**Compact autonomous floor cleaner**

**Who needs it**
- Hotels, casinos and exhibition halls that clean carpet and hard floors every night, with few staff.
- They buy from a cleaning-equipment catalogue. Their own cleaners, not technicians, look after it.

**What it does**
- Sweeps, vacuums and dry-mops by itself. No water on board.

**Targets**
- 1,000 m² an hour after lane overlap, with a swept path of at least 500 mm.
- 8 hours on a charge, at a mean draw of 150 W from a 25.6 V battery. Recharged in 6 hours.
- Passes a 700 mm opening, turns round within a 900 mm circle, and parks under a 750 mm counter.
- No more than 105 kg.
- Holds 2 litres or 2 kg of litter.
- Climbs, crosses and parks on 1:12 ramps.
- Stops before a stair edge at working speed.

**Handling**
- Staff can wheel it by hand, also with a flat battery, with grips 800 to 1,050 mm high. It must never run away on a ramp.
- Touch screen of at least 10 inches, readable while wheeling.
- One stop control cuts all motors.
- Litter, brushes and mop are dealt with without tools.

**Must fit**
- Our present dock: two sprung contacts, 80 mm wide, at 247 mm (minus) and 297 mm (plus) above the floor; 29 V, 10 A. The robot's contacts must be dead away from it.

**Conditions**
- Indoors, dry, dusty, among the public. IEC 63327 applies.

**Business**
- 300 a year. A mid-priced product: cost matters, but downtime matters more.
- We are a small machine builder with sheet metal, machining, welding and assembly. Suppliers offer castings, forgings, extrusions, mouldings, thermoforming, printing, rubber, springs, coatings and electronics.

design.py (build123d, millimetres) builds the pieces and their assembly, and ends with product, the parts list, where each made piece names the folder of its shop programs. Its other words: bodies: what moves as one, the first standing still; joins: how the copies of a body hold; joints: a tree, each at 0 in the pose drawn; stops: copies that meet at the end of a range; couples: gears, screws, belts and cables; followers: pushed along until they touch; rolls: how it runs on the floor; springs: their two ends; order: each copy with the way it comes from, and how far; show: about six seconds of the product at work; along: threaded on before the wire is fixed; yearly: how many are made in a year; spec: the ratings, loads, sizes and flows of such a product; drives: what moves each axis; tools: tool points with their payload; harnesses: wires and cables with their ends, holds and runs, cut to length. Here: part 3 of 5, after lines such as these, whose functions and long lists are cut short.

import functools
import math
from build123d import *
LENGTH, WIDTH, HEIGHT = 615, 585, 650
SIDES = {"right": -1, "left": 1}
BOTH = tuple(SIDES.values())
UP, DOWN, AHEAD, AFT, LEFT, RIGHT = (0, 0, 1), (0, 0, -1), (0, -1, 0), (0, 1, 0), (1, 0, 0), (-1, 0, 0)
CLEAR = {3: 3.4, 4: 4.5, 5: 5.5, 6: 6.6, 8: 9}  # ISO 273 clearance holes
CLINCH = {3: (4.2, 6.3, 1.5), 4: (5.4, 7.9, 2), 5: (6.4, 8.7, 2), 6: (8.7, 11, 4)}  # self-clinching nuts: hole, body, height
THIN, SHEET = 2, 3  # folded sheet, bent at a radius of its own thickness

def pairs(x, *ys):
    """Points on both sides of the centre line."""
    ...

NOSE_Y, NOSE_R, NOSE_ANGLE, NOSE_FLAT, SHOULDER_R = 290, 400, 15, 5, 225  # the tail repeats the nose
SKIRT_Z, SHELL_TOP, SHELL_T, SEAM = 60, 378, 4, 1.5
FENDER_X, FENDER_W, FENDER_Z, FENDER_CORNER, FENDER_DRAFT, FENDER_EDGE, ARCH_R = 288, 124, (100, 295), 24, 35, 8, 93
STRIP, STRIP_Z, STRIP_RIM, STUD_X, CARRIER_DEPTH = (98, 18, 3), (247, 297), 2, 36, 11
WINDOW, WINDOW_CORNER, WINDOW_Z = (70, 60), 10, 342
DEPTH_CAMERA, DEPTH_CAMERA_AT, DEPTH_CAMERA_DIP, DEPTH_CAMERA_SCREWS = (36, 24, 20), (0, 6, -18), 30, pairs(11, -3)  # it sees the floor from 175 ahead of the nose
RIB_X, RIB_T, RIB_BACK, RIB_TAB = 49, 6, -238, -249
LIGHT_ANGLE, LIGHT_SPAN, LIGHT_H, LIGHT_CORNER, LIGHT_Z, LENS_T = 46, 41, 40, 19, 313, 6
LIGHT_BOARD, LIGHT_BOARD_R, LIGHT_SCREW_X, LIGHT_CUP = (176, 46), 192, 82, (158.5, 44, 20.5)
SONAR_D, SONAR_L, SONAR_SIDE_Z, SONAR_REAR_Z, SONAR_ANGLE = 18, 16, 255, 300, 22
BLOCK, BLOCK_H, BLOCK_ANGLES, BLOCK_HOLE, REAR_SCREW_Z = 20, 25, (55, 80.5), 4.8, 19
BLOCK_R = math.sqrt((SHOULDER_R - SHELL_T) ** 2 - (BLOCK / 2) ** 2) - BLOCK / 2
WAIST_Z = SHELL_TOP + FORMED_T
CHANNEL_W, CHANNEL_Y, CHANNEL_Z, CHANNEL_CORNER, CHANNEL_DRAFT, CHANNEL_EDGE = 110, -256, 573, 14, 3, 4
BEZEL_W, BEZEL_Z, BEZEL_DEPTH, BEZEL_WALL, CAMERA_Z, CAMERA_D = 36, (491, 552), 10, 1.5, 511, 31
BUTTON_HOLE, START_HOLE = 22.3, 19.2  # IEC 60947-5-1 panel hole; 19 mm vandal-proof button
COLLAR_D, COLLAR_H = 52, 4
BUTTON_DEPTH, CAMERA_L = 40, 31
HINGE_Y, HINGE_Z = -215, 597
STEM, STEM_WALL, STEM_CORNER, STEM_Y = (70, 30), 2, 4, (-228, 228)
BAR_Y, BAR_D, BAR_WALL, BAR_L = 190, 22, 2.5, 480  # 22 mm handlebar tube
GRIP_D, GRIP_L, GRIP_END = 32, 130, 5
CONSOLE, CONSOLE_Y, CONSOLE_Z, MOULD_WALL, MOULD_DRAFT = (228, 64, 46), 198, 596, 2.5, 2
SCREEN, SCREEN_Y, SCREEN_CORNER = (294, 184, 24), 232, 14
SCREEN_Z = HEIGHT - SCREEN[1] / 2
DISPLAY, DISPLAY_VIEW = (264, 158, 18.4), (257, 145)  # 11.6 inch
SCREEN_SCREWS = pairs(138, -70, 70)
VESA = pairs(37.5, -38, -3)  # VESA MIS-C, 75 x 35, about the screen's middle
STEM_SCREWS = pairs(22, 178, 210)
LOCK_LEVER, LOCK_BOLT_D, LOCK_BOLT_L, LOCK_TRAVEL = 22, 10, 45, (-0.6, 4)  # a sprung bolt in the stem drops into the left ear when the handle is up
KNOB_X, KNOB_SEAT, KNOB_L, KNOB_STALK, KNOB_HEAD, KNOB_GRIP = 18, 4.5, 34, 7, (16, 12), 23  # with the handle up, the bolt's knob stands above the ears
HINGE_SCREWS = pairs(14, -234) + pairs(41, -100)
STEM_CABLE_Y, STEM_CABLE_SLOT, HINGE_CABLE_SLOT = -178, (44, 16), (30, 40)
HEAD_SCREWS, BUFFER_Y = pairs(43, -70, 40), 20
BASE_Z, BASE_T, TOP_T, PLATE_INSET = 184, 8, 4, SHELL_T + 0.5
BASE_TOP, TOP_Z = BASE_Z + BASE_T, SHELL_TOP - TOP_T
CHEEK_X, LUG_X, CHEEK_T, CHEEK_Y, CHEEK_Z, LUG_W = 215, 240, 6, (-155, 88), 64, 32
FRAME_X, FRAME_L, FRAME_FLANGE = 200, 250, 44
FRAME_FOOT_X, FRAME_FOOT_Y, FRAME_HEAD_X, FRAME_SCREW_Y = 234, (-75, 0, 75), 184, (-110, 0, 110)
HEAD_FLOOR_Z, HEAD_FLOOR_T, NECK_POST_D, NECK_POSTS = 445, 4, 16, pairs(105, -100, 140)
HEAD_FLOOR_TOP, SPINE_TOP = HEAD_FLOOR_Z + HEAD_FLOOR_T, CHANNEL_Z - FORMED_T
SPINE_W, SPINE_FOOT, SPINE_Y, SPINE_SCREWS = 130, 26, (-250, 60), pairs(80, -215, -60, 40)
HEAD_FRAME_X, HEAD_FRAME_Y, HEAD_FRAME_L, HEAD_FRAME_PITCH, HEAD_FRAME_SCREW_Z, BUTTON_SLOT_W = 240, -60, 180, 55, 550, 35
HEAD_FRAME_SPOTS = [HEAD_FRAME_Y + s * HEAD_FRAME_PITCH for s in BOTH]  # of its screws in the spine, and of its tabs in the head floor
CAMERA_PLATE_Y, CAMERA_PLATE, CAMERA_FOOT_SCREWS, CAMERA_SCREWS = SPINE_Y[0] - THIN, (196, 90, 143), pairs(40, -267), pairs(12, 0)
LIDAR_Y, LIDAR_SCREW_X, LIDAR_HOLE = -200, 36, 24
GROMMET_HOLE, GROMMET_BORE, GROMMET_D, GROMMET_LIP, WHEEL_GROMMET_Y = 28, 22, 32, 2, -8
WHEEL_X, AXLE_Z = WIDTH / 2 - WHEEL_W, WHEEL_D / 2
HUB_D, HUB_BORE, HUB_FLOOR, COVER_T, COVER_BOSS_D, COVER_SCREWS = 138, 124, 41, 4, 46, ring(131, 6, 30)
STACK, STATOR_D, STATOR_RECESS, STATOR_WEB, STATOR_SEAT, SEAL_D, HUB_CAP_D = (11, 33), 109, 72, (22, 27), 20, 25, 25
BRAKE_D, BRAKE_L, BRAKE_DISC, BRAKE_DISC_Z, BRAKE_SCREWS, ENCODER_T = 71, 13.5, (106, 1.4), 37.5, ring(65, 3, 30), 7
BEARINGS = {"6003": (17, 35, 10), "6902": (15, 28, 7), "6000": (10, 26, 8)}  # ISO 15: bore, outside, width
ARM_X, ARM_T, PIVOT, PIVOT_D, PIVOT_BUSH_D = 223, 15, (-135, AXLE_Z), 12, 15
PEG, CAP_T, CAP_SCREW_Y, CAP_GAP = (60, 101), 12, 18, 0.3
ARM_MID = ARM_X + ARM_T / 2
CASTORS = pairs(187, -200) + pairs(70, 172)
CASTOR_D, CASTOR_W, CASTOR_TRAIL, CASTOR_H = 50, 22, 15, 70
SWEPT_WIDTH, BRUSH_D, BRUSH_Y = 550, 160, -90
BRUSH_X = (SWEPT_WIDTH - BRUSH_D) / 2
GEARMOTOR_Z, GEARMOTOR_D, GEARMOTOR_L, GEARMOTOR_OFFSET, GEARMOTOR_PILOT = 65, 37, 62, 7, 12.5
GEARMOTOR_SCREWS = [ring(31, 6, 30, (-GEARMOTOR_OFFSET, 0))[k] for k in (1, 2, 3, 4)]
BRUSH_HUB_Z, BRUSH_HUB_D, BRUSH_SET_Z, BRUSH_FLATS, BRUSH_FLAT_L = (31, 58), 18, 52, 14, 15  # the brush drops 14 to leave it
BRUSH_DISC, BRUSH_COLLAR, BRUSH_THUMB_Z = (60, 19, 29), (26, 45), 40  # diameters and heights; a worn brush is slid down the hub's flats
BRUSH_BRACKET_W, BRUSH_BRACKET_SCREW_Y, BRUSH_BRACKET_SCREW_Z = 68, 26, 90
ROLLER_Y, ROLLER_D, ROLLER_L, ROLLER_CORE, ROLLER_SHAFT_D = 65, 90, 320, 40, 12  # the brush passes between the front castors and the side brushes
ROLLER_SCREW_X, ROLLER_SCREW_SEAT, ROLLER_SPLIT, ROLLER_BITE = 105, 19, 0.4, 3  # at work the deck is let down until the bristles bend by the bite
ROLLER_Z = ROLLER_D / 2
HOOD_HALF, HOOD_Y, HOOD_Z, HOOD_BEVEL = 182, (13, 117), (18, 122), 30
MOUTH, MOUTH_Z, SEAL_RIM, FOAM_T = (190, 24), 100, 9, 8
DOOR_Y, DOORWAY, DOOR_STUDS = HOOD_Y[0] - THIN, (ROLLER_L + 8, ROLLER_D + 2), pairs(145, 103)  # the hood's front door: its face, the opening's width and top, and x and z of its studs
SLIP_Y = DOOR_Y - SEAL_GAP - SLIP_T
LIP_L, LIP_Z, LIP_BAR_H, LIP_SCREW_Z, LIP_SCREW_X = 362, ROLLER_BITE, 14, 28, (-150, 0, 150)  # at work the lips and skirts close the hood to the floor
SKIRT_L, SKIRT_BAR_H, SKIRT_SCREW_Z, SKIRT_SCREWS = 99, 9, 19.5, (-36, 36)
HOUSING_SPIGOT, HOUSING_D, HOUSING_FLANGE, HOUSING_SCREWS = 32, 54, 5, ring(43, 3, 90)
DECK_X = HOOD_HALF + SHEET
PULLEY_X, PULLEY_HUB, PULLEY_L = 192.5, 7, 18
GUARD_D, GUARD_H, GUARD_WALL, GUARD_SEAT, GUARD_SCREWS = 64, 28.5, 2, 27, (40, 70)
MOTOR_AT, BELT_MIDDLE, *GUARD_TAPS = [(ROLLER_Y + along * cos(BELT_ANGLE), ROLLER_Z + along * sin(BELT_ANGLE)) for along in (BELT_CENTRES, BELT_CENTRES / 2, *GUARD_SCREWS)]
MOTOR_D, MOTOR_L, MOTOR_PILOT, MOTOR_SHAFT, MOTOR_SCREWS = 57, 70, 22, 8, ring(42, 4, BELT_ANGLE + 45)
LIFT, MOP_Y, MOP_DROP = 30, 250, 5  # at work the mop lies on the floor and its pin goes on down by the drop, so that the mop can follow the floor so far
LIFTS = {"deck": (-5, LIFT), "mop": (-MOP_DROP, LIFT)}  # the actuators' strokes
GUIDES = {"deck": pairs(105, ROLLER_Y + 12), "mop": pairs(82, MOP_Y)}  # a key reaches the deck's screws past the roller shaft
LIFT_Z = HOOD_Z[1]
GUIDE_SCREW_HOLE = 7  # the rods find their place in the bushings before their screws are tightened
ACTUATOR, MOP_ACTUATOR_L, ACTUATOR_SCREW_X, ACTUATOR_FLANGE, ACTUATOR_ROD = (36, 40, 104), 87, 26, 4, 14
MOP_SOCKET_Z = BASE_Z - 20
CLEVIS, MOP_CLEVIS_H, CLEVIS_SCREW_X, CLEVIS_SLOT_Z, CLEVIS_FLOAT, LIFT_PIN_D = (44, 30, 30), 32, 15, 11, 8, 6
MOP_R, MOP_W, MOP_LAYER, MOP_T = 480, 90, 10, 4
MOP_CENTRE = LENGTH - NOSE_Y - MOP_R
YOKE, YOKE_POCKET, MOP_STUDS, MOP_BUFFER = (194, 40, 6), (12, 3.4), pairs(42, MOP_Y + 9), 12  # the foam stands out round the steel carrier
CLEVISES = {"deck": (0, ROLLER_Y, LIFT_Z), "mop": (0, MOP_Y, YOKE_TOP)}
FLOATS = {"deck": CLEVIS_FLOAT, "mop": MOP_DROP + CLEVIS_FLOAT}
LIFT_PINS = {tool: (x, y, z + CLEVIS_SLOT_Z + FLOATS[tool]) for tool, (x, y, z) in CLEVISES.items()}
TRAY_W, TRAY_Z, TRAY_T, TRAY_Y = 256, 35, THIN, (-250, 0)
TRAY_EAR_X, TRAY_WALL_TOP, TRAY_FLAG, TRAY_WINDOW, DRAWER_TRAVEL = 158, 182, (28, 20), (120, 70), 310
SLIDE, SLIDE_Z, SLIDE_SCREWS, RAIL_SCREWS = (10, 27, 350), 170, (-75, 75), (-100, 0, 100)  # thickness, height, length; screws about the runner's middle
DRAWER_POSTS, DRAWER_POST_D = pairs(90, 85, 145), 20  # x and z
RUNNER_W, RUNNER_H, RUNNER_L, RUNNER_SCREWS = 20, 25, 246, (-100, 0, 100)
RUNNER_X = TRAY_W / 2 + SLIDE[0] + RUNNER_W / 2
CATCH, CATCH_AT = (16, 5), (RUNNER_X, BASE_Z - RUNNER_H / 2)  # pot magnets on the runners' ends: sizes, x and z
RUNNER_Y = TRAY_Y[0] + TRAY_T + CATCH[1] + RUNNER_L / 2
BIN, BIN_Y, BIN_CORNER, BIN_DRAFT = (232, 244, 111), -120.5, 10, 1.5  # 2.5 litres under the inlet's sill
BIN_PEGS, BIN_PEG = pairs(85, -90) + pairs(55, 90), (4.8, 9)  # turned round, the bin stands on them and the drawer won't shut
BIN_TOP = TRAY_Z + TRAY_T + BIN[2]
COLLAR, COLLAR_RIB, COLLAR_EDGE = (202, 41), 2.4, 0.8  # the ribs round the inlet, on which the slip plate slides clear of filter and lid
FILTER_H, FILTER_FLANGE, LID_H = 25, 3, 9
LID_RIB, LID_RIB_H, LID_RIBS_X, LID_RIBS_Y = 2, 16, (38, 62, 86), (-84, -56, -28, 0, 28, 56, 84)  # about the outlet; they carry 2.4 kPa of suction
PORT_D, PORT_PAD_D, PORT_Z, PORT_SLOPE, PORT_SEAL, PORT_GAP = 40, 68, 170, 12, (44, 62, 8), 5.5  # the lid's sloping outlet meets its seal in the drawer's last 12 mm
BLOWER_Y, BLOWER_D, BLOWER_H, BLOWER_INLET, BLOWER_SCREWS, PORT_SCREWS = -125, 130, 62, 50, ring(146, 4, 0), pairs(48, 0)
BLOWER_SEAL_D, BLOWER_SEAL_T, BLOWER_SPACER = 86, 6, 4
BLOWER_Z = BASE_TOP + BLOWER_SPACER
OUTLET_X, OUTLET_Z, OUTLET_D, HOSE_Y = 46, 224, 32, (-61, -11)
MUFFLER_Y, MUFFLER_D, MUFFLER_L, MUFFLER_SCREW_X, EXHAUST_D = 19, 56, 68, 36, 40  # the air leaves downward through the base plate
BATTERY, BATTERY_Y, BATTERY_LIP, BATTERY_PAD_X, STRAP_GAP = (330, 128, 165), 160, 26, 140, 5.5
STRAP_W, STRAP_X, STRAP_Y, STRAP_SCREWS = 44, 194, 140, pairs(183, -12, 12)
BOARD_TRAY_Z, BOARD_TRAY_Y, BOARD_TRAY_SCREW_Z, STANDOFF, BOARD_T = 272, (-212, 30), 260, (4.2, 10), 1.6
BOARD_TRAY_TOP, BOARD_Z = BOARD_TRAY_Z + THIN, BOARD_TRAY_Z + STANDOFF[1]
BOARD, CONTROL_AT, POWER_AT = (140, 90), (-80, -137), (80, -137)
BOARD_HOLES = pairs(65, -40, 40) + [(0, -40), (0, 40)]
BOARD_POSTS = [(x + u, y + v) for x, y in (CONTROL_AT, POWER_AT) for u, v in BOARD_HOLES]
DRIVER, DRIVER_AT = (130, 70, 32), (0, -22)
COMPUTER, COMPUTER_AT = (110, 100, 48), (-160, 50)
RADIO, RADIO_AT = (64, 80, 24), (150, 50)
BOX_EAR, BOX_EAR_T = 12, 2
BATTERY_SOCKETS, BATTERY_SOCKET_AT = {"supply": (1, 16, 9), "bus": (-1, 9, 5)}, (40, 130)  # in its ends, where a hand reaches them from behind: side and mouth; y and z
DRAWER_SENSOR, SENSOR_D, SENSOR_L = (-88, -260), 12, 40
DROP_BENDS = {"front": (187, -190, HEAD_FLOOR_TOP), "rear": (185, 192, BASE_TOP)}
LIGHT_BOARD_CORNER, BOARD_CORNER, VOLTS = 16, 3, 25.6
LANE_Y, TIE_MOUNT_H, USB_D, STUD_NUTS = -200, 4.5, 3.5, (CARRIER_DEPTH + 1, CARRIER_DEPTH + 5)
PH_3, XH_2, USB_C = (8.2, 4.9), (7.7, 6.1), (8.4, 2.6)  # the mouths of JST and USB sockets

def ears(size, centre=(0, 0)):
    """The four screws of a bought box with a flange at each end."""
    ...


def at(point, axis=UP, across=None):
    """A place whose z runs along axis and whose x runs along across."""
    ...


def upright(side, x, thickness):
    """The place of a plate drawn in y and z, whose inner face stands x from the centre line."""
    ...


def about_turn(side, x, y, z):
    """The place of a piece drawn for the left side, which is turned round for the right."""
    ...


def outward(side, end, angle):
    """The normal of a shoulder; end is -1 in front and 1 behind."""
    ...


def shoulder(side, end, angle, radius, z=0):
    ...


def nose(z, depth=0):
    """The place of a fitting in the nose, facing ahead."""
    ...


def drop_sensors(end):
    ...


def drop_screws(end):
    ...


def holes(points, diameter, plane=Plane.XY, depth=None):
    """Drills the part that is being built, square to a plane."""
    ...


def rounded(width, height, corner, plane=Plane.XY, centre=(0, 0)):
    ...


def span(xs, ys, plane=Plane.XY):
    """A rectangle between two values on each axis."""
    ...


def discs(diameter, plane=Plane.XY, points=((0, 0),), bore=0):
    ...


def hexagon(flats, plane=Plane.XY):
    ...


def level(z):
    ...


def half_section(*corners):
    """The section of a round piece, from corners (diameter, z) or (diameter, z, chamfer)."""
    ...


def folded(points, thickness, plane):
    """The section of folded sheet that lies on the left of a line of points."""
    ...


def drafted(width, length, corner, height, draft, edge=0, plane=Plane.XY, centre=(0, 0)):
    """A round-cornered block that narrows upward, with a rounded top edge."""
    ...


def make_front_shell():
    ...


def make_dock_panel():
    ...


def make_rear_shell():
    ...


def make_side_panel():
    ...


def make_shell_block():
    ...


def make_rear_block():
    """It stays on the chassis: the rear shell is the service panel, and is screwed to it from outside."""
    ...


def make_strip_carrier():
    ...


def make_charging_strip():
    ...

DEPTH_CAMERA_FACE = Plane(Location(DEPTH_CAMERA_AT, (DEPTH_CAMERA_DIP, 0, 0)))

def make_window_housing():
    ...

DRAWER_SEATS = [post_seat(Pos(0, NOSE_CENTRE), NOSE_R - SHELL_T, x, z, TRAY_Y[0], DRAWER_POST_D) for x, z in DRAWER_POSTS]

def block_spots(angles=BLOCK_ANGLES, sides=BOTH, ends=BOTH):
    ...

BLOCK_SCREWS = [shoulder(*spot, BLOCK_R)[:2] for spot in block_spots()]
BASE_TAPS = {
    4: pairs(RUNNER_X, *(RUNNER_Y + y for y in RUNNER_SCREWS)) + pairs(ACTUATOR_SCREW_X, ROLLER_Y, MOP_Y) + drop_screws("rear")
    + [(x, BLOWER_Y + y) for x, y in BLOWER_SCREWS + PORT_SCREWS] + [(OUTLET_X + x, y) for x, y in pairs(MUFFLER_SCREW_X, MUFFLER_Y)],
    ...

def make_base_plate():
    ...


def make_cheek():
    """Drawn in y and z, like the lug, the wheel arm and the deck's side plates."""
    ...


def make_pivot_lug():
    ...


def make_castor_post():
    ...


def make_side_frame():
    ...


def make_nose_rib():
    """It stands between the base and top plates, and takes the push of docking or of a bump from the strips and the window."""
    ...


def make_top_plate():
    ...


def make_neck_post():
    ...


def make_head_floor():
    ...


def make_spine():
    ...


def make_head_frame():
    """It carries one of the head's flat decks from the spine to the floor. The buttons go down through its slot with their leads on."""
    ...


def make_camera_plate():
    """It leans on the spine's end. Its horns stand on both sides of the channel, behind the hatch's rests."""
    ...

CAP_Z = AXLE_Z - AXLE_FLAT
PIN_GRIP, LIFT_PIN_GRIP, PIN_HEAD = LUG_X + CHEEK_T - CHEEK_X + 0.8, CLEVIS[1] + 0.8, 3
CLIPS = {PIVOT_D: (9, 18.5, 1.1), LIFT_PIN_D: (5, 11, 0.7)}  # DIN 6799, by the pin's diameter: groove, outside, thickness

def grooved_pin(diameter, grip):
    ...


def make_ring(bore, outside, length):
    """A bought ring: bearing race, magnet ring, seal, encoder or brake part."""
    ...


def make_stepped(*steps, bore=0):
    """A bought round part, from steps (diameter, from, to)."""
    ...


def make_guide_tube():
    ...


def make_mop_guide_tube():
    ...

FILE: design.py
def slotted_clevis(height, travel):
    """Its slots let the tool ride over a bump and sink into a dip. Let down, the deck stands on its bristles and the mop on its pad."""
    length, width = CLEVIS[:2]
    with BuildPart() as clevis:
        extrude(folded([(-width / 2, height), (-width / 2, 0), (width / 2, 0), (width / 2, height)], THIN, Plane.YZ), length / 2, both=True)
        fillet(clevis.edges().filter_by(Axis.Y).group_by(Axis.Z)[-1], 8)
        with BuildSketch(Plane.XZ):
            with Locations((0, CLEVIS_SLOT_Z + travel / 2)):
                SlotOverall(travel + LIFT_PIN_D, CLEAR[6], rotation=90)
        extrude(amount=width, both=True, mode=Mode.SUBTRACT)
        holes(pairs(CLEVIS_SCREW_X, 0), CLEAR[4])
    return clevis.part


def make_clevis():
    return slotted_clevis(CLEVIS[2], FLOATS["deck"])


def make_mop_clevis():
    return slotted_clevis(MOP_CLEVIS_H, FLOATS["mop"])


def make_lift_pin():
    return grooved_pin(LIFT_PIN_D, LIFT_PIN_GRIP)


def actuator_case(length, flange_z, stroke):
    """The rod leaves it downward, at z = 0."""
    with BuildPart() as case:
        extrude(rounded(*ACTUATOR[:2], 8), length)
        extrude(rounded(2 * ACTUATOR_SCREW_X + 12, ACTUATOR[1], 5, level(flange_z)), ACTUATOR_FLANGE)
        holes(pairs(ACTUATOR_SCREW_X, 0), CLEAR[4])
        holes([(0, 0)], ACTUATOR_ROD + 0.2, depth=16)
        extrude(discs(ACTUATOR_ROD + 6.2, level(16 + stroke[0])), 10 + stroke[1] - stroke[0], mode=Mode.SUBTRACT)
    return case.part


def make_actuator():
    with BuildPart() as case:
        add(actuator_case(ACTUATOR[2], 0, LIFTS["deck"]))
        extrude(rounded(*XH_2, 0.5, level(ACTUATOR[2])), -6, mode=Mode.SUBTRACT)
    return case.part


def make_mop_actuator():  # it hangs under the base plate, out of the battery's way
    with BuildPart() as case:
        add(actuator_case(MOP_ACTUATOR_L, MOP_ACTUATOR_L - ACTUATOR_FLANGE, LIFTS["mop"]))
        extrude(rounded(*XH_2, 0.5, Plane.XZ.offset(ACTUATOR[1] / 2), (0, MOP_SOCKET_Z - BASE_Z + MOP_ACTUATOR_L)), -6, mode=Mode.SUBTRACT)
    return case.part


def make_actuator_rod(tool, case_z):
    eye = LIFT_PINS[tool][2] - case_z
    with BuildPart() as rod:
        add(make_stepped((ACTUATOR_ROD, eye - 7, 16), (ACTUATOR_ROD + 6, 16, 26)))
        extrude(hexagon(ACTUATOR_ROD + 0.5, level(eye + 8)), 4)  # the lock nut of the eye, which sets the tool's height
        holes([(0, eye)], LIFT_PIN_D + 0.05, Plane.XZ)
    return rod.part


def make_mop_yoke():
    """The carrier's studs are clamped by hand in slots that open aft, so that a mop which catches pulls out."""
    rods, (pocket, depth) = [(x, y - MOP_Y) for x, y in GUIDES["mop"]], YOKE_POCKET
    with BuildPart() as yoke:
        extrude(rounded(*YOKE[:2], 6), YOKE[2])
        holes(rods, GUIDE_SCREW_HOLE)
        holes(rods, pocket, depth=depth)
        holes(pairs(CLEVIS_SCREW_X, 0), 4)
        with BuildSketch():
            with Locations(*[(x, y - MOP_Y + YOKE[1] / 2) for x, y in MOP_STUDS]):
                SlotCenterToCenter(YOKE[1], CLEAR[5], rotation=90)
        extrude(amount=YOKE[2], mode=Mode.SUBTRACT)
    return yoke.part


def mop_layer(inset, thickness, corner, hole=0):
    """A band that curves round the tail, with its ends ahead so that it gathers the dust."""
    with BuildPart() as layer:
        with BuildSketch() as band:
            add(discs(2 * (MOP_R - inset), points=[(0, MOP_CENTRE)], bore=2 * (MOP_R - MOP_W + inset)))
            add(span((inset - WIDTH / 2, WIDTH / 2 - inset), (0, LENGTH)), mode=Mode.INTERSECT)
            fillet(band.vertices(), corner)
        extrude(amount=thickness)
        if hole:
            holes(MOP_STUDS, hole)
    return layer.part


def make_mop_carrier():
    return mop_layer(MOP_BUFFER, MOP_T, 20, 5)


def make_mop_cushion():
    return mop_layer(1, MOP_LAYER, 11)


def make_mop_pad():
    return mop_layer(0, MOP_LAYER, 12)


# ---------------------------------------------------------------- Drawer and air path

def make_drawer_tray():
    x, rim = TRAY_W / 2, TRAY_WALL_TOP - TRAY_Z
    front, rear = TRAY_Y
    with BuildPart() as tray:
        extrude(folded([(-x, rim), (-x, 0), (x, 0), (x, rim)], TRAY_T, Plane.XZ.offset(-rear)), rear - front - 5, dir=AHEAD)
        fillet(tray.edges().filter_by(Axis.X).group_by(Axis.Z)[-1], 6)
        extrude(rounded(*TRAY_WINDOW, 15, Plane.YZ, (BIN_Y, rim / 2)), x, both=True, mode=Mode.SUBTRACT)  # for the hands that lift the bin
        extrude(folded([(front, rim - 12), (front, 0), (front + 10, 0)], TRAY_T, Plane.YZ), x - 4, both=True)
        extrude(rounded(2 * TRAY_EAR_X, 20, 4, Plane.XZ.offset(-front), (0, rim - 15)), TRAY_T, dir=AFT)  # ears for the magnets
        flag = folded([(front - TRAY_FLAG[1], rim - TRAY_T), (front, rim - TRAY_T), (front, rim - 12)], TRAY_T, Plane.YZ.offset(DRAWER_SENSOR[0]))
        extrude(flag, TRAY_FLAG[0] / 2, both=True)  # the sensor's target
        holes([(x, z - TRAY_Z) for x, z in DRAWER_POSTS], CLEAR[4], Plane.XZ)
        holes([(RUNNER_Y + y, SLIDE_Z - TRAY_Z) for y in RAIL_SCREWS], CLEAR[4], Plane.YZ)
        holes([(x, BIN_Y + y) for x, y in BIN_PEGS], CLEAR[5])
    return tray.part


def make_runner():
    """A bar that hangs a slide under the base plate; its origin is in the middle of its top."""
    with BuildPart() as runner:
        Box(RUNNER_W, RUNNER_L, RUNNER_H, align=(Align.CENTER, Align.CENTER, Align.MAX))
        holes([(0, y) for y in RUNNER_SCREWS], CLEAR[4])
        for diameter, depth in ((4, 10), (3.3, 14)):
            holes([(y, SLIDE_Z - BASE_Z) for y in SLIDE_SCREWS], diameter, Plane.YZ.offset(RUNNER_W / 2), depth)
        for s in BOTH:
            for diameter, depth in ((3, 10), (2.5, 13)):
                holes([(0, -RUNNER_H / 2)], diameter, Plane.XZ.offset(s * RUNNER_L / 2), depth)
    return runner.part


SLIDE_Y = (-RUNNER_L / 2, SLIDE[2] - RUNNER_L / 2)
SLIDE_WALL, SLIDE_RAIL_T, SLIDE_LUG = 1.5, 6, (SLIDE[2] - DRAWER_TRAVEL) / 2

def make_slide_channel():  # its balls, its middle member and the lever that lets the drawer out past its stop aren't drawn
    """The tray's wall is z = 0, and the runner's middle y = 0."""
    thickness, half = SLIDE[0], SLIDE[1] / 2
    with BuildPart() as channel:
        extrude(span((-half, half), SLIDE_Y, level(1)), thickness - 1)
        extrude(span((-8.2, 8.2), SLIDE_Y), thickness - SLIDE_WALL, mode=Mode.SUBTRACT)
        extrude(span((-11, 11), SLIDE_Y, level(3)), thickness - SLIDE_WALL - 3, mode=Mode.SUBTRACT)
        for s in BOTH:
            extrude(span((s * 9, s * half), SLIDE_Y, level(SLIDE_RAIL_T + 0.1)), 3)
            extrude(span((s * 5, s * half), (SLIDE_Y[0], SLIDE_Y[0] + SLIDE_LUG), level(SLIDE_RAIL_T + 0.1)), 3)
        holes([(0, y) for y in SLIDE_SCREWS], CLEAR[4])
    return channel.part


def make_slide_rail():
    with BuildPart() as rail:
        extrude(span((-8, 8), SLIDE_Y), SLIDE_RAIL_T)
        extrude(span((-10.95, 10.95), SLIDE_Y, level(3.1)), SLIDE_RAIL_T - 3.1)
        for s in BOTH:
            extrude(span((s * 5, s * 8.8), (SLIDE_Y[1] - SLIDE_LUG, SLIDE_Y[1]), level(SLIDE_RAIL_T)), 2.3)
        holes([(0, y) for y in SLIDE_SCREWS], 9)
        holes([(0, y) for y in RAIL_SCREWS], 4)
    return rail.part


def make_pot_magnet():
    with BuildPart() as magnet:
        extrude(discs(CATCH[0]), -CATCH[1])
        CounterSinkHole(CLEAR[3] / 2, HEADS["Flat screw"][1][3][0] / 2 + 0.5, counter_sink_angle=90)
    return magnet.part


def bin_body(inset):
    """Drawn upside down, with its rim on z = 0."""
    return drafted(BIN[0] - 2 * inset, BIN[1] - 2 * inset, BIN_CORNER - inset, BIN[2] - inset, BIN_DRAFT, 5 - inset)


def bin_inlet():
    wall = Plane(at((0, -BIN[1] / 2 + 8, BIN_TOP - MOUTH_Z), AHEAD))
    with BuildPart() as inlet:
        extrude(rounded(*MOUTH, 6, wall), 60, taper=-2)
    return inlet.part


def bin_collar():
    """A frame of ribs round the inlet, whose sides run on up to the rim."""
    face, middle = Plane.XZ.offset(SLIP_Y - BIN_Y), BIN_TOP - MOUTH_Z
    with BuildPart() as collar:
        with BuildSketch(face):
            add(span((-COLLAR[0] / 2, COLLAR[0] / 2), (1, middle + COLLAR[1] / 2)))
            for band in ((0, middle - COLLAR[1] / 2), (middle - COLLAR[1] / 2 + COLLAR_RIB, middle + COLLAR[1] / 2 - COLLAR_RIB)):
                add(span((COLLAR_RIB - COLLAR[0] / 2, COLLAR[0] / 2 - COLLAR_RIB), band), mode=Mode.SUBTRACT)
        extrude(amount=-8)
        chamfer(collar.edges().group_by(Axis.Y)[0], COLLAR_EDGE)
    return collar.part


def bin_outside():
    with BuildPart() as outside:
        add(bin_body(0))
        add(bin_collar())
        with Locations(*[(x, -y, BIN[2]) for x, y in BIN_PEGS]):
            Cone(BIN_PEG[0] / 2, BIN_PEG[0] / 2 - 0.6, BIN_PEG[1], align=(Align.CENTER, Align.CENTER, Align.MIN))
    return outside.part


def make_bin():
    with BuildPart() as box:
        add(bin_outside())
        add(bin_body(MOULD_WALL), mode=Mode.SUBTRACT)
        add(bin_inlet(), mode=Mode.SUBTRACT)
    return box.part


def make_filter():
    """It hangs in the bin by its flange, and its upstand centres the lid."""
    width, depth, low = BIN[0] - 2 * MOULD_WALL - 2, BIN[1] - 2 * MOULD_WALL - 2, FILTER_FLANGE + 3 - FILTER_H
    pleats = [(-width / 2 + 3 + k * (width - 6) / 40, low + 1 + 20 * (k % 2)) for k in range(41)]
    with BuildPart() as cassette:
        extrude(rounded(*BIN[:2], BIN_CORNER), FILTER_FLANGE)
        extrude(rounded(width, depth, BIN_CORNER - MOULD_WALL, level(low)), FILTER_H)
        extrude(rounded(width - 8, depth - 8, 2), FILTER_H, both=True, mode=Mode.SUBTRACT)
        with BuildSketch(Plane.XZ):
            Polygon(*pleats, *[(x, z + 2) for x, z in pleats[::-1]], align=None)
        extrude(amount=depth / 2 - 3, both=True)
    return cassette.part


LID_Z = BIN_TOP + FILTER_FLANGE
PORT_FACE = Location((0, BLOWER_Y, PORT_Z), (-PORT_SLOPE, 0, 0))


def lid_rib(start, end):
    start, end = Vector(start), Vector(end)
    foot = Plane((start + end) / 2 + Vector(0, 0, LID_H - 1), x_dir=end - start, z_dir=UP)
    with BuildPart() as rib:
        with BuildSketch(foot):
            Rectangle((end - start).length, LID_RIB)
        extrude(amount=LID_RIB_H + 1, taper=0.6)
    return rib.part


def lid_body(inset):
    port = (0, BLOWER_Y - BIN_Y)
    with BuildPart() as lid:
        extrude(discs(PORT_PAD_D - 2 * inset, points=[port]), BASE_Z - LID_Z, taper=BIN_DRAFT)
        split(bisect_by=Plane(Pos(0, -BIN_Y, -LID_Z) * PORT_FACE).offset(-inset), keep=Keep.BOTTOM)
        add(drafted(BIN[0] - 2 * inset, BIN[1] - 2 * inset, BIN_CORNER - inset, LID_H - inset, BIN_DRAFT, 4 - inset))
        if inset:
            extrude(discs(PORT_D + 1, points=[port]), BASE_Z - LID_Z, taper=BIN_DRAFT)
    return lid.part


@functools.cache
def lid_outside():
    """Its ribs leave a lane behind the outlet, where the suction port passes as the drawer moves."""
    x, y, port, lane = BIN[0] / 2 - 4, BIN[1] / 2 - 4, BLOWER_Y - BIN_Y, LID_RIBS_X[0]
    with BuildPart() as lid:
        for s in BOTH:
            for rib in LID_RIBS_X:
                add(lid_rib((s * rib, -y), (s * rib, y)))
        add(lid_rib((0, -y), (0, port - PORT_PAD_D / 2 + 2)))
        for rib in LID_RIBS_Y:
            for start, end in [(-x, x)] if rib < 0 else [(s * lane, s * x) for s in BOTH]:
                add(lid_rib((start, port + rib), (end, port + rib)))
        add(lid_body(0))
    return lid.part


def make_bin_lid():
    with BuildPart() as lid:
        add(lid_outside())
        add(lid_body(MOULD_WALL), mode=Mode.SUBTRACT)
    return lid.part


def make_suction_port():
    """A wedge under the blower's inlet, which carries the filter's seal; the base plate is z = 0."""
    with BuildPart() as port:
        extrude(discs(PORT_PAD_D), LID_Z - BASE_Z)
        split(bisect_by=Plane(Pos(0, -BLOWER_Y, -BASE_Z) * PORT_FACE).offset(PORT_GAP))
        with BuildSketch():
            SlotCenterPoint((0, 0), PORT_SCREWS[1], 16)
        extrude(amount=-SHEET - 1)
        holes([(0, 0)], PORT_D)
        holes(PORT_SCREWS, CLEAR[4])
    return port.part


def make_filter_seal():
    bore, outside, thickness = PORT_SEAL
    with BuildPart() as seal:
        extrude(discs(outside, bore=bore), thickness)
    return seal.part


def blower_foot():
    with BuildSketch() as foot:
        Circle(BLOWER_D / 2)
        for x, y in BLOWER_SCREWS[:2]:
            SlotCenterPoint((0, 0), (x, y), 16)
        Circle(BLOWER_INLET / 2, mode=Mode.SUBTRACT)
        with Locations(*BLOWER_SCREWS):
            Circle(CLEAR[4] / 2, mode=Mode.SUBTRACT)
    return foot.sketch


def make_blower_seal():
    with BuildPart() as seal:
        extrude(discs(BLOWER_SEAL_D, bore=BLOWER_INLET), BLOWER_SEAL_T)
    return seal.part


def make_blower():
    outlet = [(OUTLET_X, OUTLET_Z - BLOWER_Z)]
    with BuildPart() as blower:
        extrude(discs(BLOWER_D), BLOWER_H - 12)
        fillet(blower.edges().group_by(Axis.Z)[-1], 8)
        extrude(blower_foot(), 3)
        extrude(discs(70), BLOWER_H)
        extrude(discs(OUTLET_D, Plane.XZ, outlet), HOSE_Y[0] + 18 - BLOWER_Y, dir=AFT)
        extrude(discs(BLOWER_D - 8, level(3)), BLOWER_H - 19, mode=Mode.SUBTRACT)
        extrude(discs(OUTLET_D - 4, Plane.XZ, outlet), BLOWER_D, dir=AFT, mode=Mode.SUBTRACT)
        holes([(0, 0)], BLOWER_INLET, depth=4)
        holes([(0, 0)], 8.1, depth=BLOWER_H - 7)
        extrude(discs(40, level(BLOWER_H - 8)), 5, mode=Mode.SUBTRACT)
    return blower.part


def make_impeller():
    with BuildPart() as impeller:
        add(make_stepped((96, 38, 41), (8, 41, BLOWER_H - 7.9), (39, BLOWER_H - 7.9, BLOWER_H - 3.1)))
        with BuildSketch(level(8)):
            with PolarLocations(35, 9):
                Rectangle(26, 1.5, rotation=-40)
        extrude(amount=30)
    return impeller.part


def make_hose():
    return make_ring(OUTLET_D - 0.4, OUTLET_D + 6, HOSE_Y[1] - HOSE_Y[0])


def make_hose_clip():
    with BuildPart() as clip:
        extrude(discs(OUTLET_D + 7.4, bore=OUTLET_D + 5.6), 4.5, both=True)
        extrude(rounded(18, 8, 2, centre=(0, OUTLET_D / 2 + 7.2)), 4.5, both=True)
    return clip.part


def make_muffler():
    axis = [(0, OUTLET_Z - BASE_TOP)]
    with BuildPart() as muffler:
        extrude(discs(MUFFLER_D), MUFFLER_L)
        extrude(discs(OUTLET_D, Plane.XZ, axis), MUFFLER_Y - HOSE_Y[1] + 18)
        extrude(rounded(2 * MUFFLER_SCREW_X + 12, 20, 4), 3)
        holes([(0, 0)], EXHAUST_D, depth=MUFFLER_L - 8)
        extrude(discs(OUTLET_D - 4, Plane.XZ, axis), MUFFLER_D, mode=Mode.SUBTRACT)
        holes(pairs(MUFFLER_SCREW_X, 0), CLEAR[4])
    return muffler.part


# ---------------------------------------------------------------- Boards and bought electric units

def make_control_board():
    with BuildPart() as board:
        extrude(rounded(*BOARD, BOARD_CORNER), BOARD_T)
        holes(BOARD_HOLES, 3.2)
    return board.part


def make_power_board():
    return make_control_board()


def make_light_board():
    with BuildPart() as board:
        extrude(rounded(*LIGHT_BOARD, LIGHT_BOARD_CORNER), BOARD_T)
        holes(pairs(LIGHT_SCREW_X, 0), 3.2)
    return board.part


def make_box(size, sockets):
    """A bought unit with a flange at each end; sockets are (x, y, width, depth) in its lid."""
    with BuildPart() as box:
        extrude(rounded(*size[:2], 3), size[2])
        extrude(rounded(size[0], size[1] + 2 * BOX_EAR, 3), BOX_EAR_T)
        holes(ears(size), CLEAR[4])
        for x, y, width, depth in sockets.values():
            extrude(rounded(width, depth, 0.5, level(size[2]), (x, y)), -9, mode=Mode.SUBTRACT)
    return box.part


def make_battery():
    with BuildPart() as battery:
        extrude(rounded(*BATTERY[:2], 8), BATTERY[2])
        fillet(battery.edges().group_by(Axis.Z)[-1], 3)
        for side, width, height in BATTERY_SOCKETS.values():
            extrude(rounded(width, height, 0.5, Plane.YZ.offset(side * BATTERY[0] / 2), BATTERY_SOCKET_AT), 8, both=True, mode=Mode.SUBTRACT)
        y, z = BATTERY_SOCKET_AT
        extrude(discs(3.5, Plane.YZ.offset(BATTERY[0] / 2 - 8), [(y + s * 3.6, z) for s in BOTH]), 7)  # the pins of an XT60
    return battery.part


def make_lidar():
    with BuildPart() as lidar:
        extrude(discs(52), 48)
        fillet(lidar.edges().group_by(Axis.Z)[-1], 5)
        extrude(rounded(56, 56, 10), 20)
        extrude(rounded(2 * LIDAR_SCREW_X + 12, 14, 5), 3)
        holes(pairs(LIDAR_SCREW_X, 0), CLEAR[4])
        extrude(rounded(*USB_C, 1), 7, mode=Mode.SUBTRACT)
    return lidar.part


def make_camera():
    with BuildPart() as camera:
        extrude(rounded(32, 32, 3), 14)
        extrude(discs(CAMERA_D), CAMERA_L)
        extrude(discs(CAMERA_D - 7, level(CAMERA_L)), -3, mode=Mode.SUBTRACT)
        holes(CAMERA_SCREWS, 3, depth=8)
    return camera.part


def make_camera_lens():
    with BuildPart() as lens:
        revolve(half_section((0, -3), (CAMERA_D - 7, -3), (CAMERA_D - 7, 1, 0.8), (16, 1), (14, -1), (8, 0), (0, 0.4)), Axis.Z)
    return lens.part


def make_depth_camera():
    """Its face, with the lens and the infrared lamp, is z = 0."""
    width, height, depth = DEPTH_CAMERA
    with BuildPart() as camera:
        extrude(rounded(width, height, 3), -depth)
        holes([(0, 0)], 10, depth=1)
        holes([(11, 0)], 5, depth=1)
        holes(DEPTH_CAMERA_SCREWS, 3, level(-depth), 7)
        extrude(rounded(*USB_C, 1, Plane.XZ.offset(height / 2), (0, -depth / 2)), -7, mode=Mode.SUBTRACT)
    return camera.part


def make_display():
    with BuildPart() as display:
        extrude(rounded(*DISPLAY[:2], 4), DISPLAY[2])
        holes(VESA, 4, depth=8)
        extrude(rounded(*USB_C, 1, centre=(0, HINGE_Z - SCREEN_Z)), 7, mode=Mode.SUBTRACT)
    return display.part


def make_sensor(plate):
    """An M12 barrel with its lock nut, flush in a plate of this thickness; its face is z = 0."""
    with BuildPart() as sensor:
        extrude(discs(SENSOR_D), SENSOR_L)
        extrude(hexagon(17, level(plate)), 4)
        holes([(0, 0)], 8, level(SENSOR_L), 7)  # M8 socket, IEC 61076-2-104
    return sensor.part


def make_ultrasonic_sensor():
    with BuildPart() as sensor:
        add(make_stepped((SONAR_D + 5, 0, 1.5), (SONAR_D, -SONAR_L, 0)))
        extrude(rounded(*PH_3, 0.5, level(-SONAR_L)), 5, mode=Mode.SUBTRACT)
    return sensor.part


def make_stop_button():
    with BuildPart() as button:
        extrude(discs(38, level(12)), 12)
        fillet(button.edges().group_by(Axis.Z)[-1], 7)
        add(make_stepped((29, 0, 7), (20, 7, 12), (22, -16, 0), (20, -BUTTON_DEPTH - COLLAR_H, -16)))
    return button.part


def make_stop_collar():
    with BuildPart() as collar:
        revolve(half_section((BUTTON_HOLE, 0), (COLLAR_D, 0), (COLLAR_D, COLLAR_H, 2), (BUTTON_HOLE, COLLAR_H)), Axis.Z)
    return collar.part


def make_main_switch():
    with BuildPart() as switch:
        add(make_stepped((30, 0, 6), (22, -14, 0), (20, -BUTTON_DEPTH, -14)))
        extrude(rounded(27, 9, 4, level(6)), 10, taper=4)
    return switch.part


def make_start_button():
    return make_stepped((22, 0, 2), (15, 2, 3), (19, -14, 0), (17, -BUTTON_DEPTH, -14))


def make_grip():
    with BuildPart() as grip:
        extrude(discs(GRIP_D), GRIP_L)
        fillet(grip.edges().group_by(Axis.Z)[-1], 3)
        holes([(0, 0)], BAR_D - 0.6, depth=GRIP_L - GRIP_END)
    return grip.part


def make_grommet(thickness):
    barb, top = GROMMET_HOLE + 1.6, thickness + GROMMET_LIP
    with BuildPart() as grommet:
        revolve(half_section((GROMMET_BORE, -3), (GROMMET_HOLE - 1, -3), (barb, 0), (GROMMET_HOLE, 0), (GROMMET_HOLE, thickness), (GROMMET_D, thickness), (GROMMET_D, top, 0.8), (GROMMET_BORE, top, 0.8)), Axis.Z)
    return grommet.part


def make_tie_mount():
    """The bundle lies along its x."""
    with BuildPart() as mount:
        extrude(rounded(19, 19, 2), 1.5)
        extrude(rounded(10, 7, 1), 4.5)
        extrude(span((-2.2, 2.2), (-5, 5), level(1.5)), 1.6, mode=Mode.SUBTRACT)
    return mount.part


# ---------------------------------------------------------------- Standard parts

HEADS = {"Cap screw": ("ISO4762", {4: (7, 4), 5: (8.5, 5), 6: (10, 6), 8: (13, 8)}), "Button screw": ("ISO7380", {3: (5.7, 1.65), 4: (7.6, 2.2), 5: (9.5, 2.75), 6: (10.5, 3.3)}),
         "Flat screw": ("ISO10642", {3: (6.72, 0), 4: (8.96, 0)}), "Set screw": ("ISO4026", {4: (4, 0)}), "Tapping screw": ("TAPPING", {2.9: (5.5, 2.4)}), "Thumb screw": ("knurled thumb screw DIN 464", {4: (16, 9.5)})}


def screw_sizes(name):
    """Kind, diameter and length, from a name such as 'Cap screw M6x16'."""
    kind, _, size = name.rpartition(" ")
    return kind, *map(float, size.lstrip("M").split("x"))


@functools.cache
def make_screw(name):
    kind, diameter, length = screw_sizes(name)
    head, height = HEADS[kind][1][diameter]
    crown = {"Cap screw": [(diameter, 0), (head, 0), (head, height, 0.1 * diameter)], "Set screw": [(diameter, 0)],
             "Thumb screw": [(diameter, 0), (head / 2, 0), (head / 2, height - 3.5), (head, height - 3.5, 0.4), (head, height, 0.4)], "Flat screw": [(diameter, (diameter - head) / 2), (head, 0)]}
    dome = [(diameter, 0), (head, 0), (head, 0.15 * height), (0.9 * head, 0.45 * height), (0.6 * head, height)]
    with BuildPart() as screw:
        revolve(half_section((0, -length), (diameter, -length, 0.1 * diameter), *crown.get(kind, dome), (0, height)), Axis.Z)
        if kind != "Thumb screw":
            extrude(hexagon(diameter * (0.75 if kind == "Cap screw" else 0.55), level(height)), -0.5 * diameter, mode=Mode.SUBTRACT)
    return screw.part


def make_nut(diameter, flats, height, collar=0):
    with BuildPart() as nut:
        extrude(hexagon(flats), height)
        if collar:
            extrude(discs(0.9 * flats), collar)
        holes([(0, 0)], diameter)
    return nut.part


def make_clip(pin):
    groove, outside, thickness = CLIPS[pin]
    with BuildPart() as clip:
        extrude(discs(outside, bore=groove), thickness)
        extrude(span((-0.42 * groove, 0.42 * groove), (0, outside)), thickness, mode=Mode.SUBTRACT)
    return clip.part


def make_clinch_nut(size):
    hole, body, height = CLINCH[size]
    return make_stepped((hole, -0.9, 0), (body, 0, height), bore=size)


# ---------------------------------------------------------------- Where the small parts sit

def on(points, z, axis=UP):
    return [at((x, y, z), axis) for x, y in points]


def beside(side, x, y, z):
    """A place at x from the centre line, whose z points outward."""
    return at((side * x, y, z), (side, 0, 0))


def in_wheels(z):
    return [beside(s, WHEEL_X + z, 0, AXLE_Z) for s in BOTH]


def at_brushes(z):
    return [about_turn(s, BRUSH_X, BRUSH_Y, z) for s in BOTH]


def on_roller(x):
    return [beside(s, x, ROLLER_Y, ROLLER_Z) for s in BOTH]


def block_places(**which):
    """Two blocks at each spot: one stands on the base plate and one hangs under the top plate."""
    return [at(shoulder(*spot, BLOCK_R, z), axis, outward(*spot)) for spot in block_spots(**which) for z, axis in ((BASE_TOP, DOWN), (TOP_Z, UP))]


SCREEN_PLACE = at((0, SCREEN_Y, SCREEN_Z), AFT)
MOTOR_PLACE = at((HOOD_HALF, *MOTOR_AT), RIGHT)
FLIP = Rot(180, 0, 0)
LIGHT_BOARD_PLACES = [at(shoulder(s, -1, LIGHT_ANGLE, LIGHT_BOARD_R - BOARD_T, LIGHT_Z), outward(s, -1, LIGHT_ANGLE)) for s in BOTH]
SONAR_PLACES = [beside(s, FENDER_X + 0.15, 0, SONAR_SIDE_Z) for s in BOTH] + [at(shoulder(s, 1, SONAR_ANGLE, SHOULDER_R, SONAR_REAR_Z), outward(s, 1, SONAR_ANGLE)) for s in BOTH]
LIP_PLACES = [at((0, y, LIP_SCREW_Z), way) for y, way in zip((DOOR_Y, HOOD_Y[1]), (AHEAD, AFT))]
SKIRT_PLACES = [at((s * HOOD_HALF, ROLLER_Y, SKIRT_SCREW_Z), (-s, 0, 0)) for s in BOTH]
SLIDE_PLACES = [at((s * TRAY_W / 2, RUNNER_Y, SLIDE_Z), (s, 0, 0), (0, 0, -s)) for s in BOTH]
DEPTH_CAMERA_PLACE = nose(WINDOW_Z) * DEPTH_CAMERA_FACE.location
LOCK_PLACE = beside(1, 0, HINGE_Y + LOCK_LEVER, HINGE_Z)
KNOB_PLACE = at((KNOB_X, HINGE_Y + LOCK_LEVER, HINGE_Z - KNOB_SEAT), DOWN)
DROP_PLACES = drop_sensors("front") + drop_sensors("rear")
LIFT_PIN_PLACES = [at((0, y + CLEVIS[1] / 2, z), AHEAD, UP) for _, y, z in LIFT_PINS.values()]
STUD_PLACES = [nose(z, -1) * Pos(x, 0) * FLIP for z in STRIP_Z for x, _ in pairs(STUD_X, 0)]
SHELL_BLOCKS = {
    "Front shell-1": block_places(angles=BLOCK_ANGLES[:1], ends=[-1]),
    "Side panel-1": block_places(angles=BLOCK_ANGLES[1:], sides=[-1]),
    "Side panel-2": block_places(angles=BLOCK_ANGLES[1:], sides=[1]),
}
BLOCK_PLACES = sum(SHELL_BLOCKS.values(), [])
REAR_BLOCKS = block_places(angles=BLOCK_ANGLES[:1], ends=[1])
REAR_FACES = [place * at((BLOCK / 2, 0, -REAR_SCREW_Z), LEFT) for place in REAR_BLOCKS]
INSERT_PLACES = BLOCK_PLACES + REAR_BLOCKS + [seat[0] * FLIP for seat in DRAWER_SEATS] + REAR_FACES
CATCH_PLACES = [at((s * CATCH_AT[0], TRAY_Y[0] + TRAY_T, CATCH_AT[1]), AHEAD) for s in BOTH]

# Cable tie mounts: the copy that each is stuck to, and its place, with x along the bundle.
TIES = {
    "crossing": ("Board tray-1", at((20, LANE_Y, BOARD_TRAY_TOP))),
    "battery": ("Board tray-1", at((100, 8, BOARD_TRAY_TOP), UP, AFT)),
    "radio": ("Head floor-1", at((10, 100, HEAD_FLOOR_TOP))),
    "middle": ("Board tray-1", at((-85, -20, BOARD_TRAY_TOP), UP, AFT)),
    "roller above": ("Base plate-1", at((-95, -5, BASE_TOP), UP, AFT)),
    "roller below": ("Base plate-1", at((-10, 140, BASE_Z), DOWN)),
    "mop": ("Base plate-1", at((55, 120, BASE_Z), DOWN, AFT)),
    "panel": ("Head floor-1", at((125, -145, HEAD_FLOOR_TOP), UP, AFT)),
    "camera": ("Head floor-1", at((-30, -130, HEAD_FLOOR_TOP), UP, AFT)),
    "screen": ("Head floor-1", at((-106, -218, HEAD_FLOOR_TOP), UP, AFT)),
    "screen lead": ("Head floor-1", at((-118, -120, HEAD_FLOOR_TOP), UP, AFT)),
    "trigger": ("Spine-1", at((SPINE_W / 2, -232, 482), LEFT, AFT)),
    "trigger stem": ("Stem-1", at((0, STEM_CABLE_Y + 58, HINGE_Z - STEM[1] / 2 + STEM_WALL), UP, AFT)),
    "stem": ("Stem-1", at((0, STEM_CABLE_Y + 36, HINGE_Z + STEM[1] / 2 - STEM_WALL), DOWN, AFT)),
}
for k, (side, s) in enumerate(SIDES.items(), 1):
    TIES |= {
        f"{side} front": ("Board tray-1", at((s * 125, LANE_Y, BOARD_TRAY_TOP))),
        f"{side} tray": ("Board tray-1", at((s * 172, -95, BOARD_TRAY_TOP), UP, AFT)),
        f"{side} edge": ("Board tray-1", at((s * 135, 10, BOARD_TRAY_TOP), UP, AFT)),
        f"{side} rear": (f"Side frame-{k}", at((s * FRAME_X, 110, 275), (-s, 0, 0), AFT)),
        f"{side} wheel": (f"Side frame-{k}", at((s * FRAME_X, -4, 305), (-s, 0, 0), UP)),
        f"{side} flank": ("Base plate-1", at((s * 170, 55, BASE_TOP))),
        f"{side} strap": ("Battery strap-1", at((s * (BATTERY[0] / 2 + THIN + 0.5), STRAP_Y - 8, 330), (s, 0, 0), AFT)),
        f"{side} below": ("Base plate-1", at((s * 190, -55, BASE_Z), DOWN, AFT)),
    }

# Each job of the screws and clinch nuts: the standard part, and its places. The machine screws come with a locking patch (DIN 267-28).
FIXINGS = {
    "runners": ("Cap screw M4x30", on(pairs(RUNNER_X, *(RUNNER_Y + y for y in RUNNER_SCREWS)), BASE_Z - RUNNER_H, DOWN)),
    "slides": ("Button screw M4x8", [place * Pos(0, y, SLIDE[0] - SLIDE_WALL) * FLIP for place in SLIDE_PLACES for y in SLIDE_SCREWS]),
    "rails": ("Button screw M4x6", [place * Pos(0, y, -TRAY_T) * FLIP for place in SLIDE_PLACES for y in RAIL_SCREWS]),
    "deck actuator": ("Cap screw M4x10", on(pairs(ACTUATOR_SCREW_X, ROLLER_Y), BASE_TOP + ACTUATOR_FLANGE)),
    "mop actuator": ("Cap screw M4x10", on(pairs(ACTUATOR_SCREW_X, MOP_Y), BASE_Z - ACTUATOR_FLANGE, DOWN)),
    "port": ("Button screw M4x12", on([(x, BLOWER_Y + y) for x, y in PORT_SCREWS], BASE_Z - SHEET - 1, DOWN)),
    **{f"{end} drop": ("Button screw M4x8", on(drop_screws(end), z + SHEET)) for end, (_, _, z) in DROP_BENDS.items()},
    "blower": ("Button screw M4x12", on([(x, BLOWER_Y + y) for x, y in BLOWER_SCREWS], BLOWER_Z + 3)),
    "muffler": ("Cap screw M4x10", on([(OUTLET_X + x, y) for x, y in pairs(MUFFLER_SCREW_X, MUFFLER_Y)], BASE_TOP + 3)),
    "strap": ("Cap screw M5x10", on(BASE_TAPS[5][:len(STRAP_SCREWS)], BASE_TOP + 2 * THIN)),
    "battery stop": ("Cap screw M5x10", on(BASE_TAPS[5][len(STRAP_SCREWS):], BASE_TOP + SHEET)),
    "frames": ("Cap screw M6x10", on(BASE_TAPS[6], BASE_TOP + SHEET)),
    "frame nuts": ("Clinch nut M4", on(pairs(FRAME_HEAD_X, *FRAME_SCREW_Y), TOP_Z - SHEET, DOWN)),
    "board tray": ("Button screw M4x8", [beside(s, FRAME_X + SHEET, y, BOARD_TRAY_SCREW_Z) for s in BOTH for y in FRAME_SCREW_Y[:2]]),
    "tray nuts": ("Clinch nut M4", [beside(s, FRAME_X - THIN, y, BOARD_TRAY_SCREW_Z) * FLIP for s in BOTH for y in FRAME_SCREW_Y[:2]] + on(ears(DRIVER, DRIVER_AT), BOARD_TRAY_Z, DOWN)),
    "boards": ("Button screw M3x8", on(BOARD_POSTS, BOARD_Z + BOARD_T)),
    "driver": ("Button screw M4x8", on(ears(DRIVER, DRIVER_AT), BOARD_TRAY_TOP + BOX_EAR_T)),
    **{f"{shell} foot": ("Button screw M4x16", [place * Pos(0, 0, BASE_T) for place in places[::2]]) for shell, places in SHELL_BLOCKS.items()},
    "rear blocks": ("Button screw M4x16", [place * Pos(0, 0, BASE_T) for place in REAR_BLOCKS[::2]]),
    "rear shell": ("Button screw M4x12", [place * Pos(0, 0, SHOULDER_R - BLOCK_R - BLOCK / 2) for place in REAR_FACES]),
    "top plate": ("Flat screw M4x12", on(pairs(FRAME_HEAD_X, *FRAME_SCREW_Y), SHELL_TOP)),
    "neck nuts": ("Clinch nut M6", on(NECK_POSTS, TOP_Z, DOWN)),
    "lights": ("Tapping screw 2.9x9.5", [place * Pos(x, 0) * FLIP for place in LIGHT_BOARD_PLACES for x, _ in pairs(LIGHT_SCREW_X, 0)]),
    "depth camera": ("Button screw M3x8", [DEPTH_CAMERA_PLACE * Pos(x, y, -DEPTH_CAMERA[2] - SHEET) * FLIP for x, y in DEPTH_CAMERA_SCREWS]),
    "waist": ("Button screw M4x16", on(BLOCK_SCREWS, WAIST_Z)),
    "lidar": ("Cap screw M4x10", on(pairs(LIDAR_SCREW_X, LIDAR_Y), WAIST_Z + 3)),
    "neck": ("Cap screw M6x80", on(NECK_POSTS, HEAD_FLOOR_TOP)),
    "spine": ("Button screw M4x8", on(SPINE_SCREWS, HEAD_FLOOR_TOP + SHEET)),
    "spine nuts": ("Clinch nut M5", on(HINGE_SCREWS, SPINE_TOP - SHEET, DOWN)),
    "shell nuts": ("Clinch nut M4", on(HEAD_SCREWS, SPINE_TOP - SHEET, DOWN)),
    "head frame nuts": ("Clinch nut M4", [beside(s, SPINE_W / 2 - SHEET, y, HEAD_FRAME_SCREW_Z) * FLIP for s in BOTH for y in HEAD_FRAME_SPOTS]),
    "head frames": ("Button screw M4x12", [beside(s, SPINE_W / 2 + SHEET, y, HEAD_FRAME_SCREW_Z) for s in BOTH for y in HEAD_FRAME_SPOTS]),
    "head units": ("Button screw M4x6", on(ears(COMPUTER, COMPUTER_AT) + ears(RADIO, RADIO_AT) + CAMERA_FOOT_SCREWS, HEAD_FLOOR_TOP + THIN)),
    "camera": ("Button screw M3x8", [at((x, CAMERA_PLATE_Y + THIN, CAMERA_Z), AFT) for x, _ in CAMERA_SCREWS]),
    "head shell": ("Button screw M4x8", on(HEAD_SCREWS, CHANNEL_Z)),
    "hinge bracket": ("Cap screw M5x10", on(HINGE_SCREWS, SPINE_TOP + SHEET)),
    "stem nuts": ("Clinch nut M4", on(STEM_SCREWS, HINGE_Z - STEM[1] / 2 + STEM_WALL)),
    "knob": ("Cap screw M4x30", [KNOB_PLACE * Pos(0, 0, KNOB_GRIP)]),
    "console": ("Button screw M3x12", on([(0, BAR_Y)], CONSOLE_Z + CONSOLE[2])),
    "stem": ("Button screw M4x8", on(STEM_SCREWS, HINGE_Z - STEM[1] / 2 - SHEET, DOWN)),
    "display": ("Button screw M4x12", [SCREEN_PLACE * Pos(x, y, -SHEET) * FLIP for x, y in VESA]),
    "screen back": ("Tapping screw 2.9x9.5", [SCREEN_PLACE * Pos(x, y) * FLIP for x, y in SCREEN_SCREWS]),
    "drawer front": ("Button screw M4x8", [at((x, TRAY_Y[0] + TRAY_T, z), AFT) for x, z in DRAWER_POSTS]),
    "catches": ("Flat screw M3x12", [place * Pos(0, 0, -0.5) for place in CATCH_PLACES]),
    "hood nuts": ("Clinch nut M4", on(pairs(CLEVIS_SCREW_X, ROLLER_Y), LIFT_Z - THIN, DOWN)),

    **{f"{end} lip nuts": ("Clinch nut M3", [place * Pos(x, 0, -THIN) * FLIP for x in LIP_SCREW_X]) for end, place in zip(("front", "rear"), LIP_PLACES)},
    **{f"{end} lip": ("Button screw M3x8", [place * Pos(x, 0, 2 * THIN) for x in LIP_SCREW_X]) for end, place in zip(("front", "rear"), LIP_PLACES)},
    "skirts": ("Button screw M3x8", [place * Pos(x, 0, 2 * THIN) for place in SKIRT_PLACES for x in SKIRT_SCREWS]),
    "housings": ("Button screw M3x8", [place * Pos(x, y) for place in on_roller(DECK_X + HOUSING_FLANGE) for x, y in HOUSING_SCREWS]),
    "roller brush": ("Thumb screw M4x35", on(pairs(ROLLER_SCREW_X, ROLLER_Y), ROLLER_Z - ROLLER_SCREW_SEAT, DOWN)),
    "belt cover": ("Button screw M3x30", [beside(1, DECK_X + GUARD_SEAT, *point) for point in GUARD_TAPS]),
    "roller motor": ("Button screw M4x8", [beside(1, DECK_X, *MOTOR_AT) * Pos(x, y) for x, y in MOTOR_SCREWS]),
    "roller pulley": ("Set screw M4x6", [at((PULLEY_X + PULLEY_HUB / 2, ROLLER_Y + BEARINGS["6000"][0] / 2 + 5.5, ROLLER_Z), AFT)]),
    "motor pulley": ("Set screw M4x6", [at((PULLEY_X + PULLEY_HUB / 2, MOTOR_AT[0] + MOTOR_SHAFT / 2 + 5.5, MOTOR_AT[1]), AFT)]),
}
for tool, sheet in (("deck", THIN), ("mop", YOKE[2] - YOKE_POCKET[1])):
    FIXINGS |= {
        f"{tool} guides": ("Button screw M6x12", on(GUIDES[tool], CLEVISES[tool][2] - sheet, DOWN)),
        f"{tool} clevis": ("Button screw M4x6", on(pairs(CLEVIS_SCREW_X, CLEVISES[tool][1]), CLEVISES[tool][2] + THIN)),
    }
for side, s in SIDES.items():
    FIXINGS |= {
        f"{side} cover": ("Button screw M3x10", [beside(s, WHEEL_X, 0, AXLE_Z) * Pos(x, y) * FLIP for x, y in COVER_SCREWS]),
        f"{side} brake": ("Button screw M3x16", [beside(s, WHEEL_X + STATOR_WEB[0] - ENCODER_T, 0, AXLE_Z) * Pos(x, y) * FLIP for x, y in BRAKE_SCREWS]),
        f"{side} cap": ("Cap screw M6x20", on([(s * ARM_MID, e * CAP_SCREW_Y) for e in BOTH], CAP_Z - CAP_T, DOWN)),
        f"{side} peg": ("Cap screw M6x10", [beside(s, ARM_X, *PEG) * FLIP]),
        f"{side} gearmotor": ("Button screw M3x8", [about_turn(s, BRUSH_X, BRUSH_Y, GEARMOTOR_Z - SHEET) * Pos(x, y) * FLIP for x, y in GEARMOTOR_SCREWS]),
        f"{side} bracket": ("Button screw M4x8", [beside(s, CHEEK_X - SHEET, BRUSH_Y + e * BRUSH_BRACKET_SCREW_Y, BRUSH_BRACKET_SCREW_Z) * FLIP for e in BOTH]),
        f"{side} hub": ("Set screw M4x6", [beside(s, BRUSH_X + 8.5, BRUSH_Y, BRUSH_SET_Z)]),
        f"{side} brush": ("Thumb screw M4x10", [beside(s, BRUSH_X + BRUSH_FLATS / 2 + 10, BRUSH_Y, BRUSH_THUMB_Z)]),
    }


def fixings(*jobs):
    """The copies that do these jobs, each with its place."""
    counts, found = {}, {}
    for job, (piece, places) in FIXINGS.items():
        for place in places:
            counts[piece] = counts.get(piece, 0) + 1
            if job in jobs:
                found[f"{piece}-{counts[piece]}"] = place
    return found


def placed(piece, places):
    return [place * piece for place in places]


def all_of(name):
    piece = make_clinch_nut(int(name[-1])) if name.startswith("Clinch") else make_screw(name)
    return placed(piece, [place for kind, places in FIXINGS.values() if kind == name for place in places])


if __name__ == "__main__":
    assembly = Compound(children=[
        Location((0, 0, BASE_Z)) * make_base_plate(),  # Base plate-1
        *placed(make_cheek(), [upright(s, CHEEK_X, CHEEK_T) for s in BOTH]),  # Cheek
        *placed(make_pivot_lug(), [upright(s, LUG_X, CHEEK_T) for s in BOTH]),  # Pivot lug
        *placed(make_castor_post(), on(CASTORS, CASTOR_H)),  # Castor post
        *placed(make_guide_tube(), on(GUIDES["deck"], BASE_TOP, DOWN)),  # Guide tube
        *placed(make_mop_guide_tube(), on(GUIDES["mop"], BASE_Z)),  # Mop guide tube
        *placed(make_side_frame(), [about_turn(s, 0, 0, BASE_TOP) for s in BOTH]),  # Side frame
        *placed(make_nose_rib(), [upright(s, RIB_X, RIB_T) for s in BOTH]),  # Nose rib
        Location((0, 0, TOP_Z)) * make_top_plate(),  # Top plate-1
        *placed(make_neck_post(), on(NECK_POSTS, SHELL_TOP)),  # Neck post
        Location((0, 0, HEAD_FLOOR_Z)) * make_head_floor(),  # Head floor-1
        Location((0, 0, HEAD_FLOOR_TOP)) * make_spine(),  # Spine-1
        *placed(make_head_frame(), [about_turn(s, 0, HEAD_FRAME_Y, HEAD_FLOOR_TOP) for s in BOTH]),  # Head frame
        Location((0, CAMERA_PLATE_Y, HEAD_FLOOR_TOP)) * make_camera_plate(),  # Camera plate-1

        Location() * make_front_shell(),  # Front shell-1
        Location() * make_dock_panel(),  # Dock panel-1
        Location((0, 0, 0), (0, 0, 180)) * make_rear_shell(),  # Rear shell-1
        *placed(make_side_panel(), [about_turn(s, 0, 0, 0) for s in BOTH]),  # Side panel
        *placed(make_shell_block(), BLOCK_PLACES),  # Shell block
        *placed(make_rear_block(), REAR_BLOCKS),  # Rear block
        *placed(make_stepped((5, -8, 0), bore=4), INSERT_PLACES),  # Insert
        *placed(make_strip_carrier(), [nose(z) for z in STRIP_Z]),  # Strip carrier
        *placed(make_charging_strip(), [nose(z, -1) for z in STRIP_Z]),  # Charging strip
        *placed(make_stepped((4, 0, 22)), STUD_PLACES),  # Stud
        *placed(make_nut(4, 7, 3.2), [place * Pos(0, 0, z) for z, places in zip(STUD_NUTS, (STUD_PLACES, STUD_PLACES[1::2])) for place in places]),  # Nut M4
        nose(WINDOW_Z) * make_window_housing(),  # Window housing-1
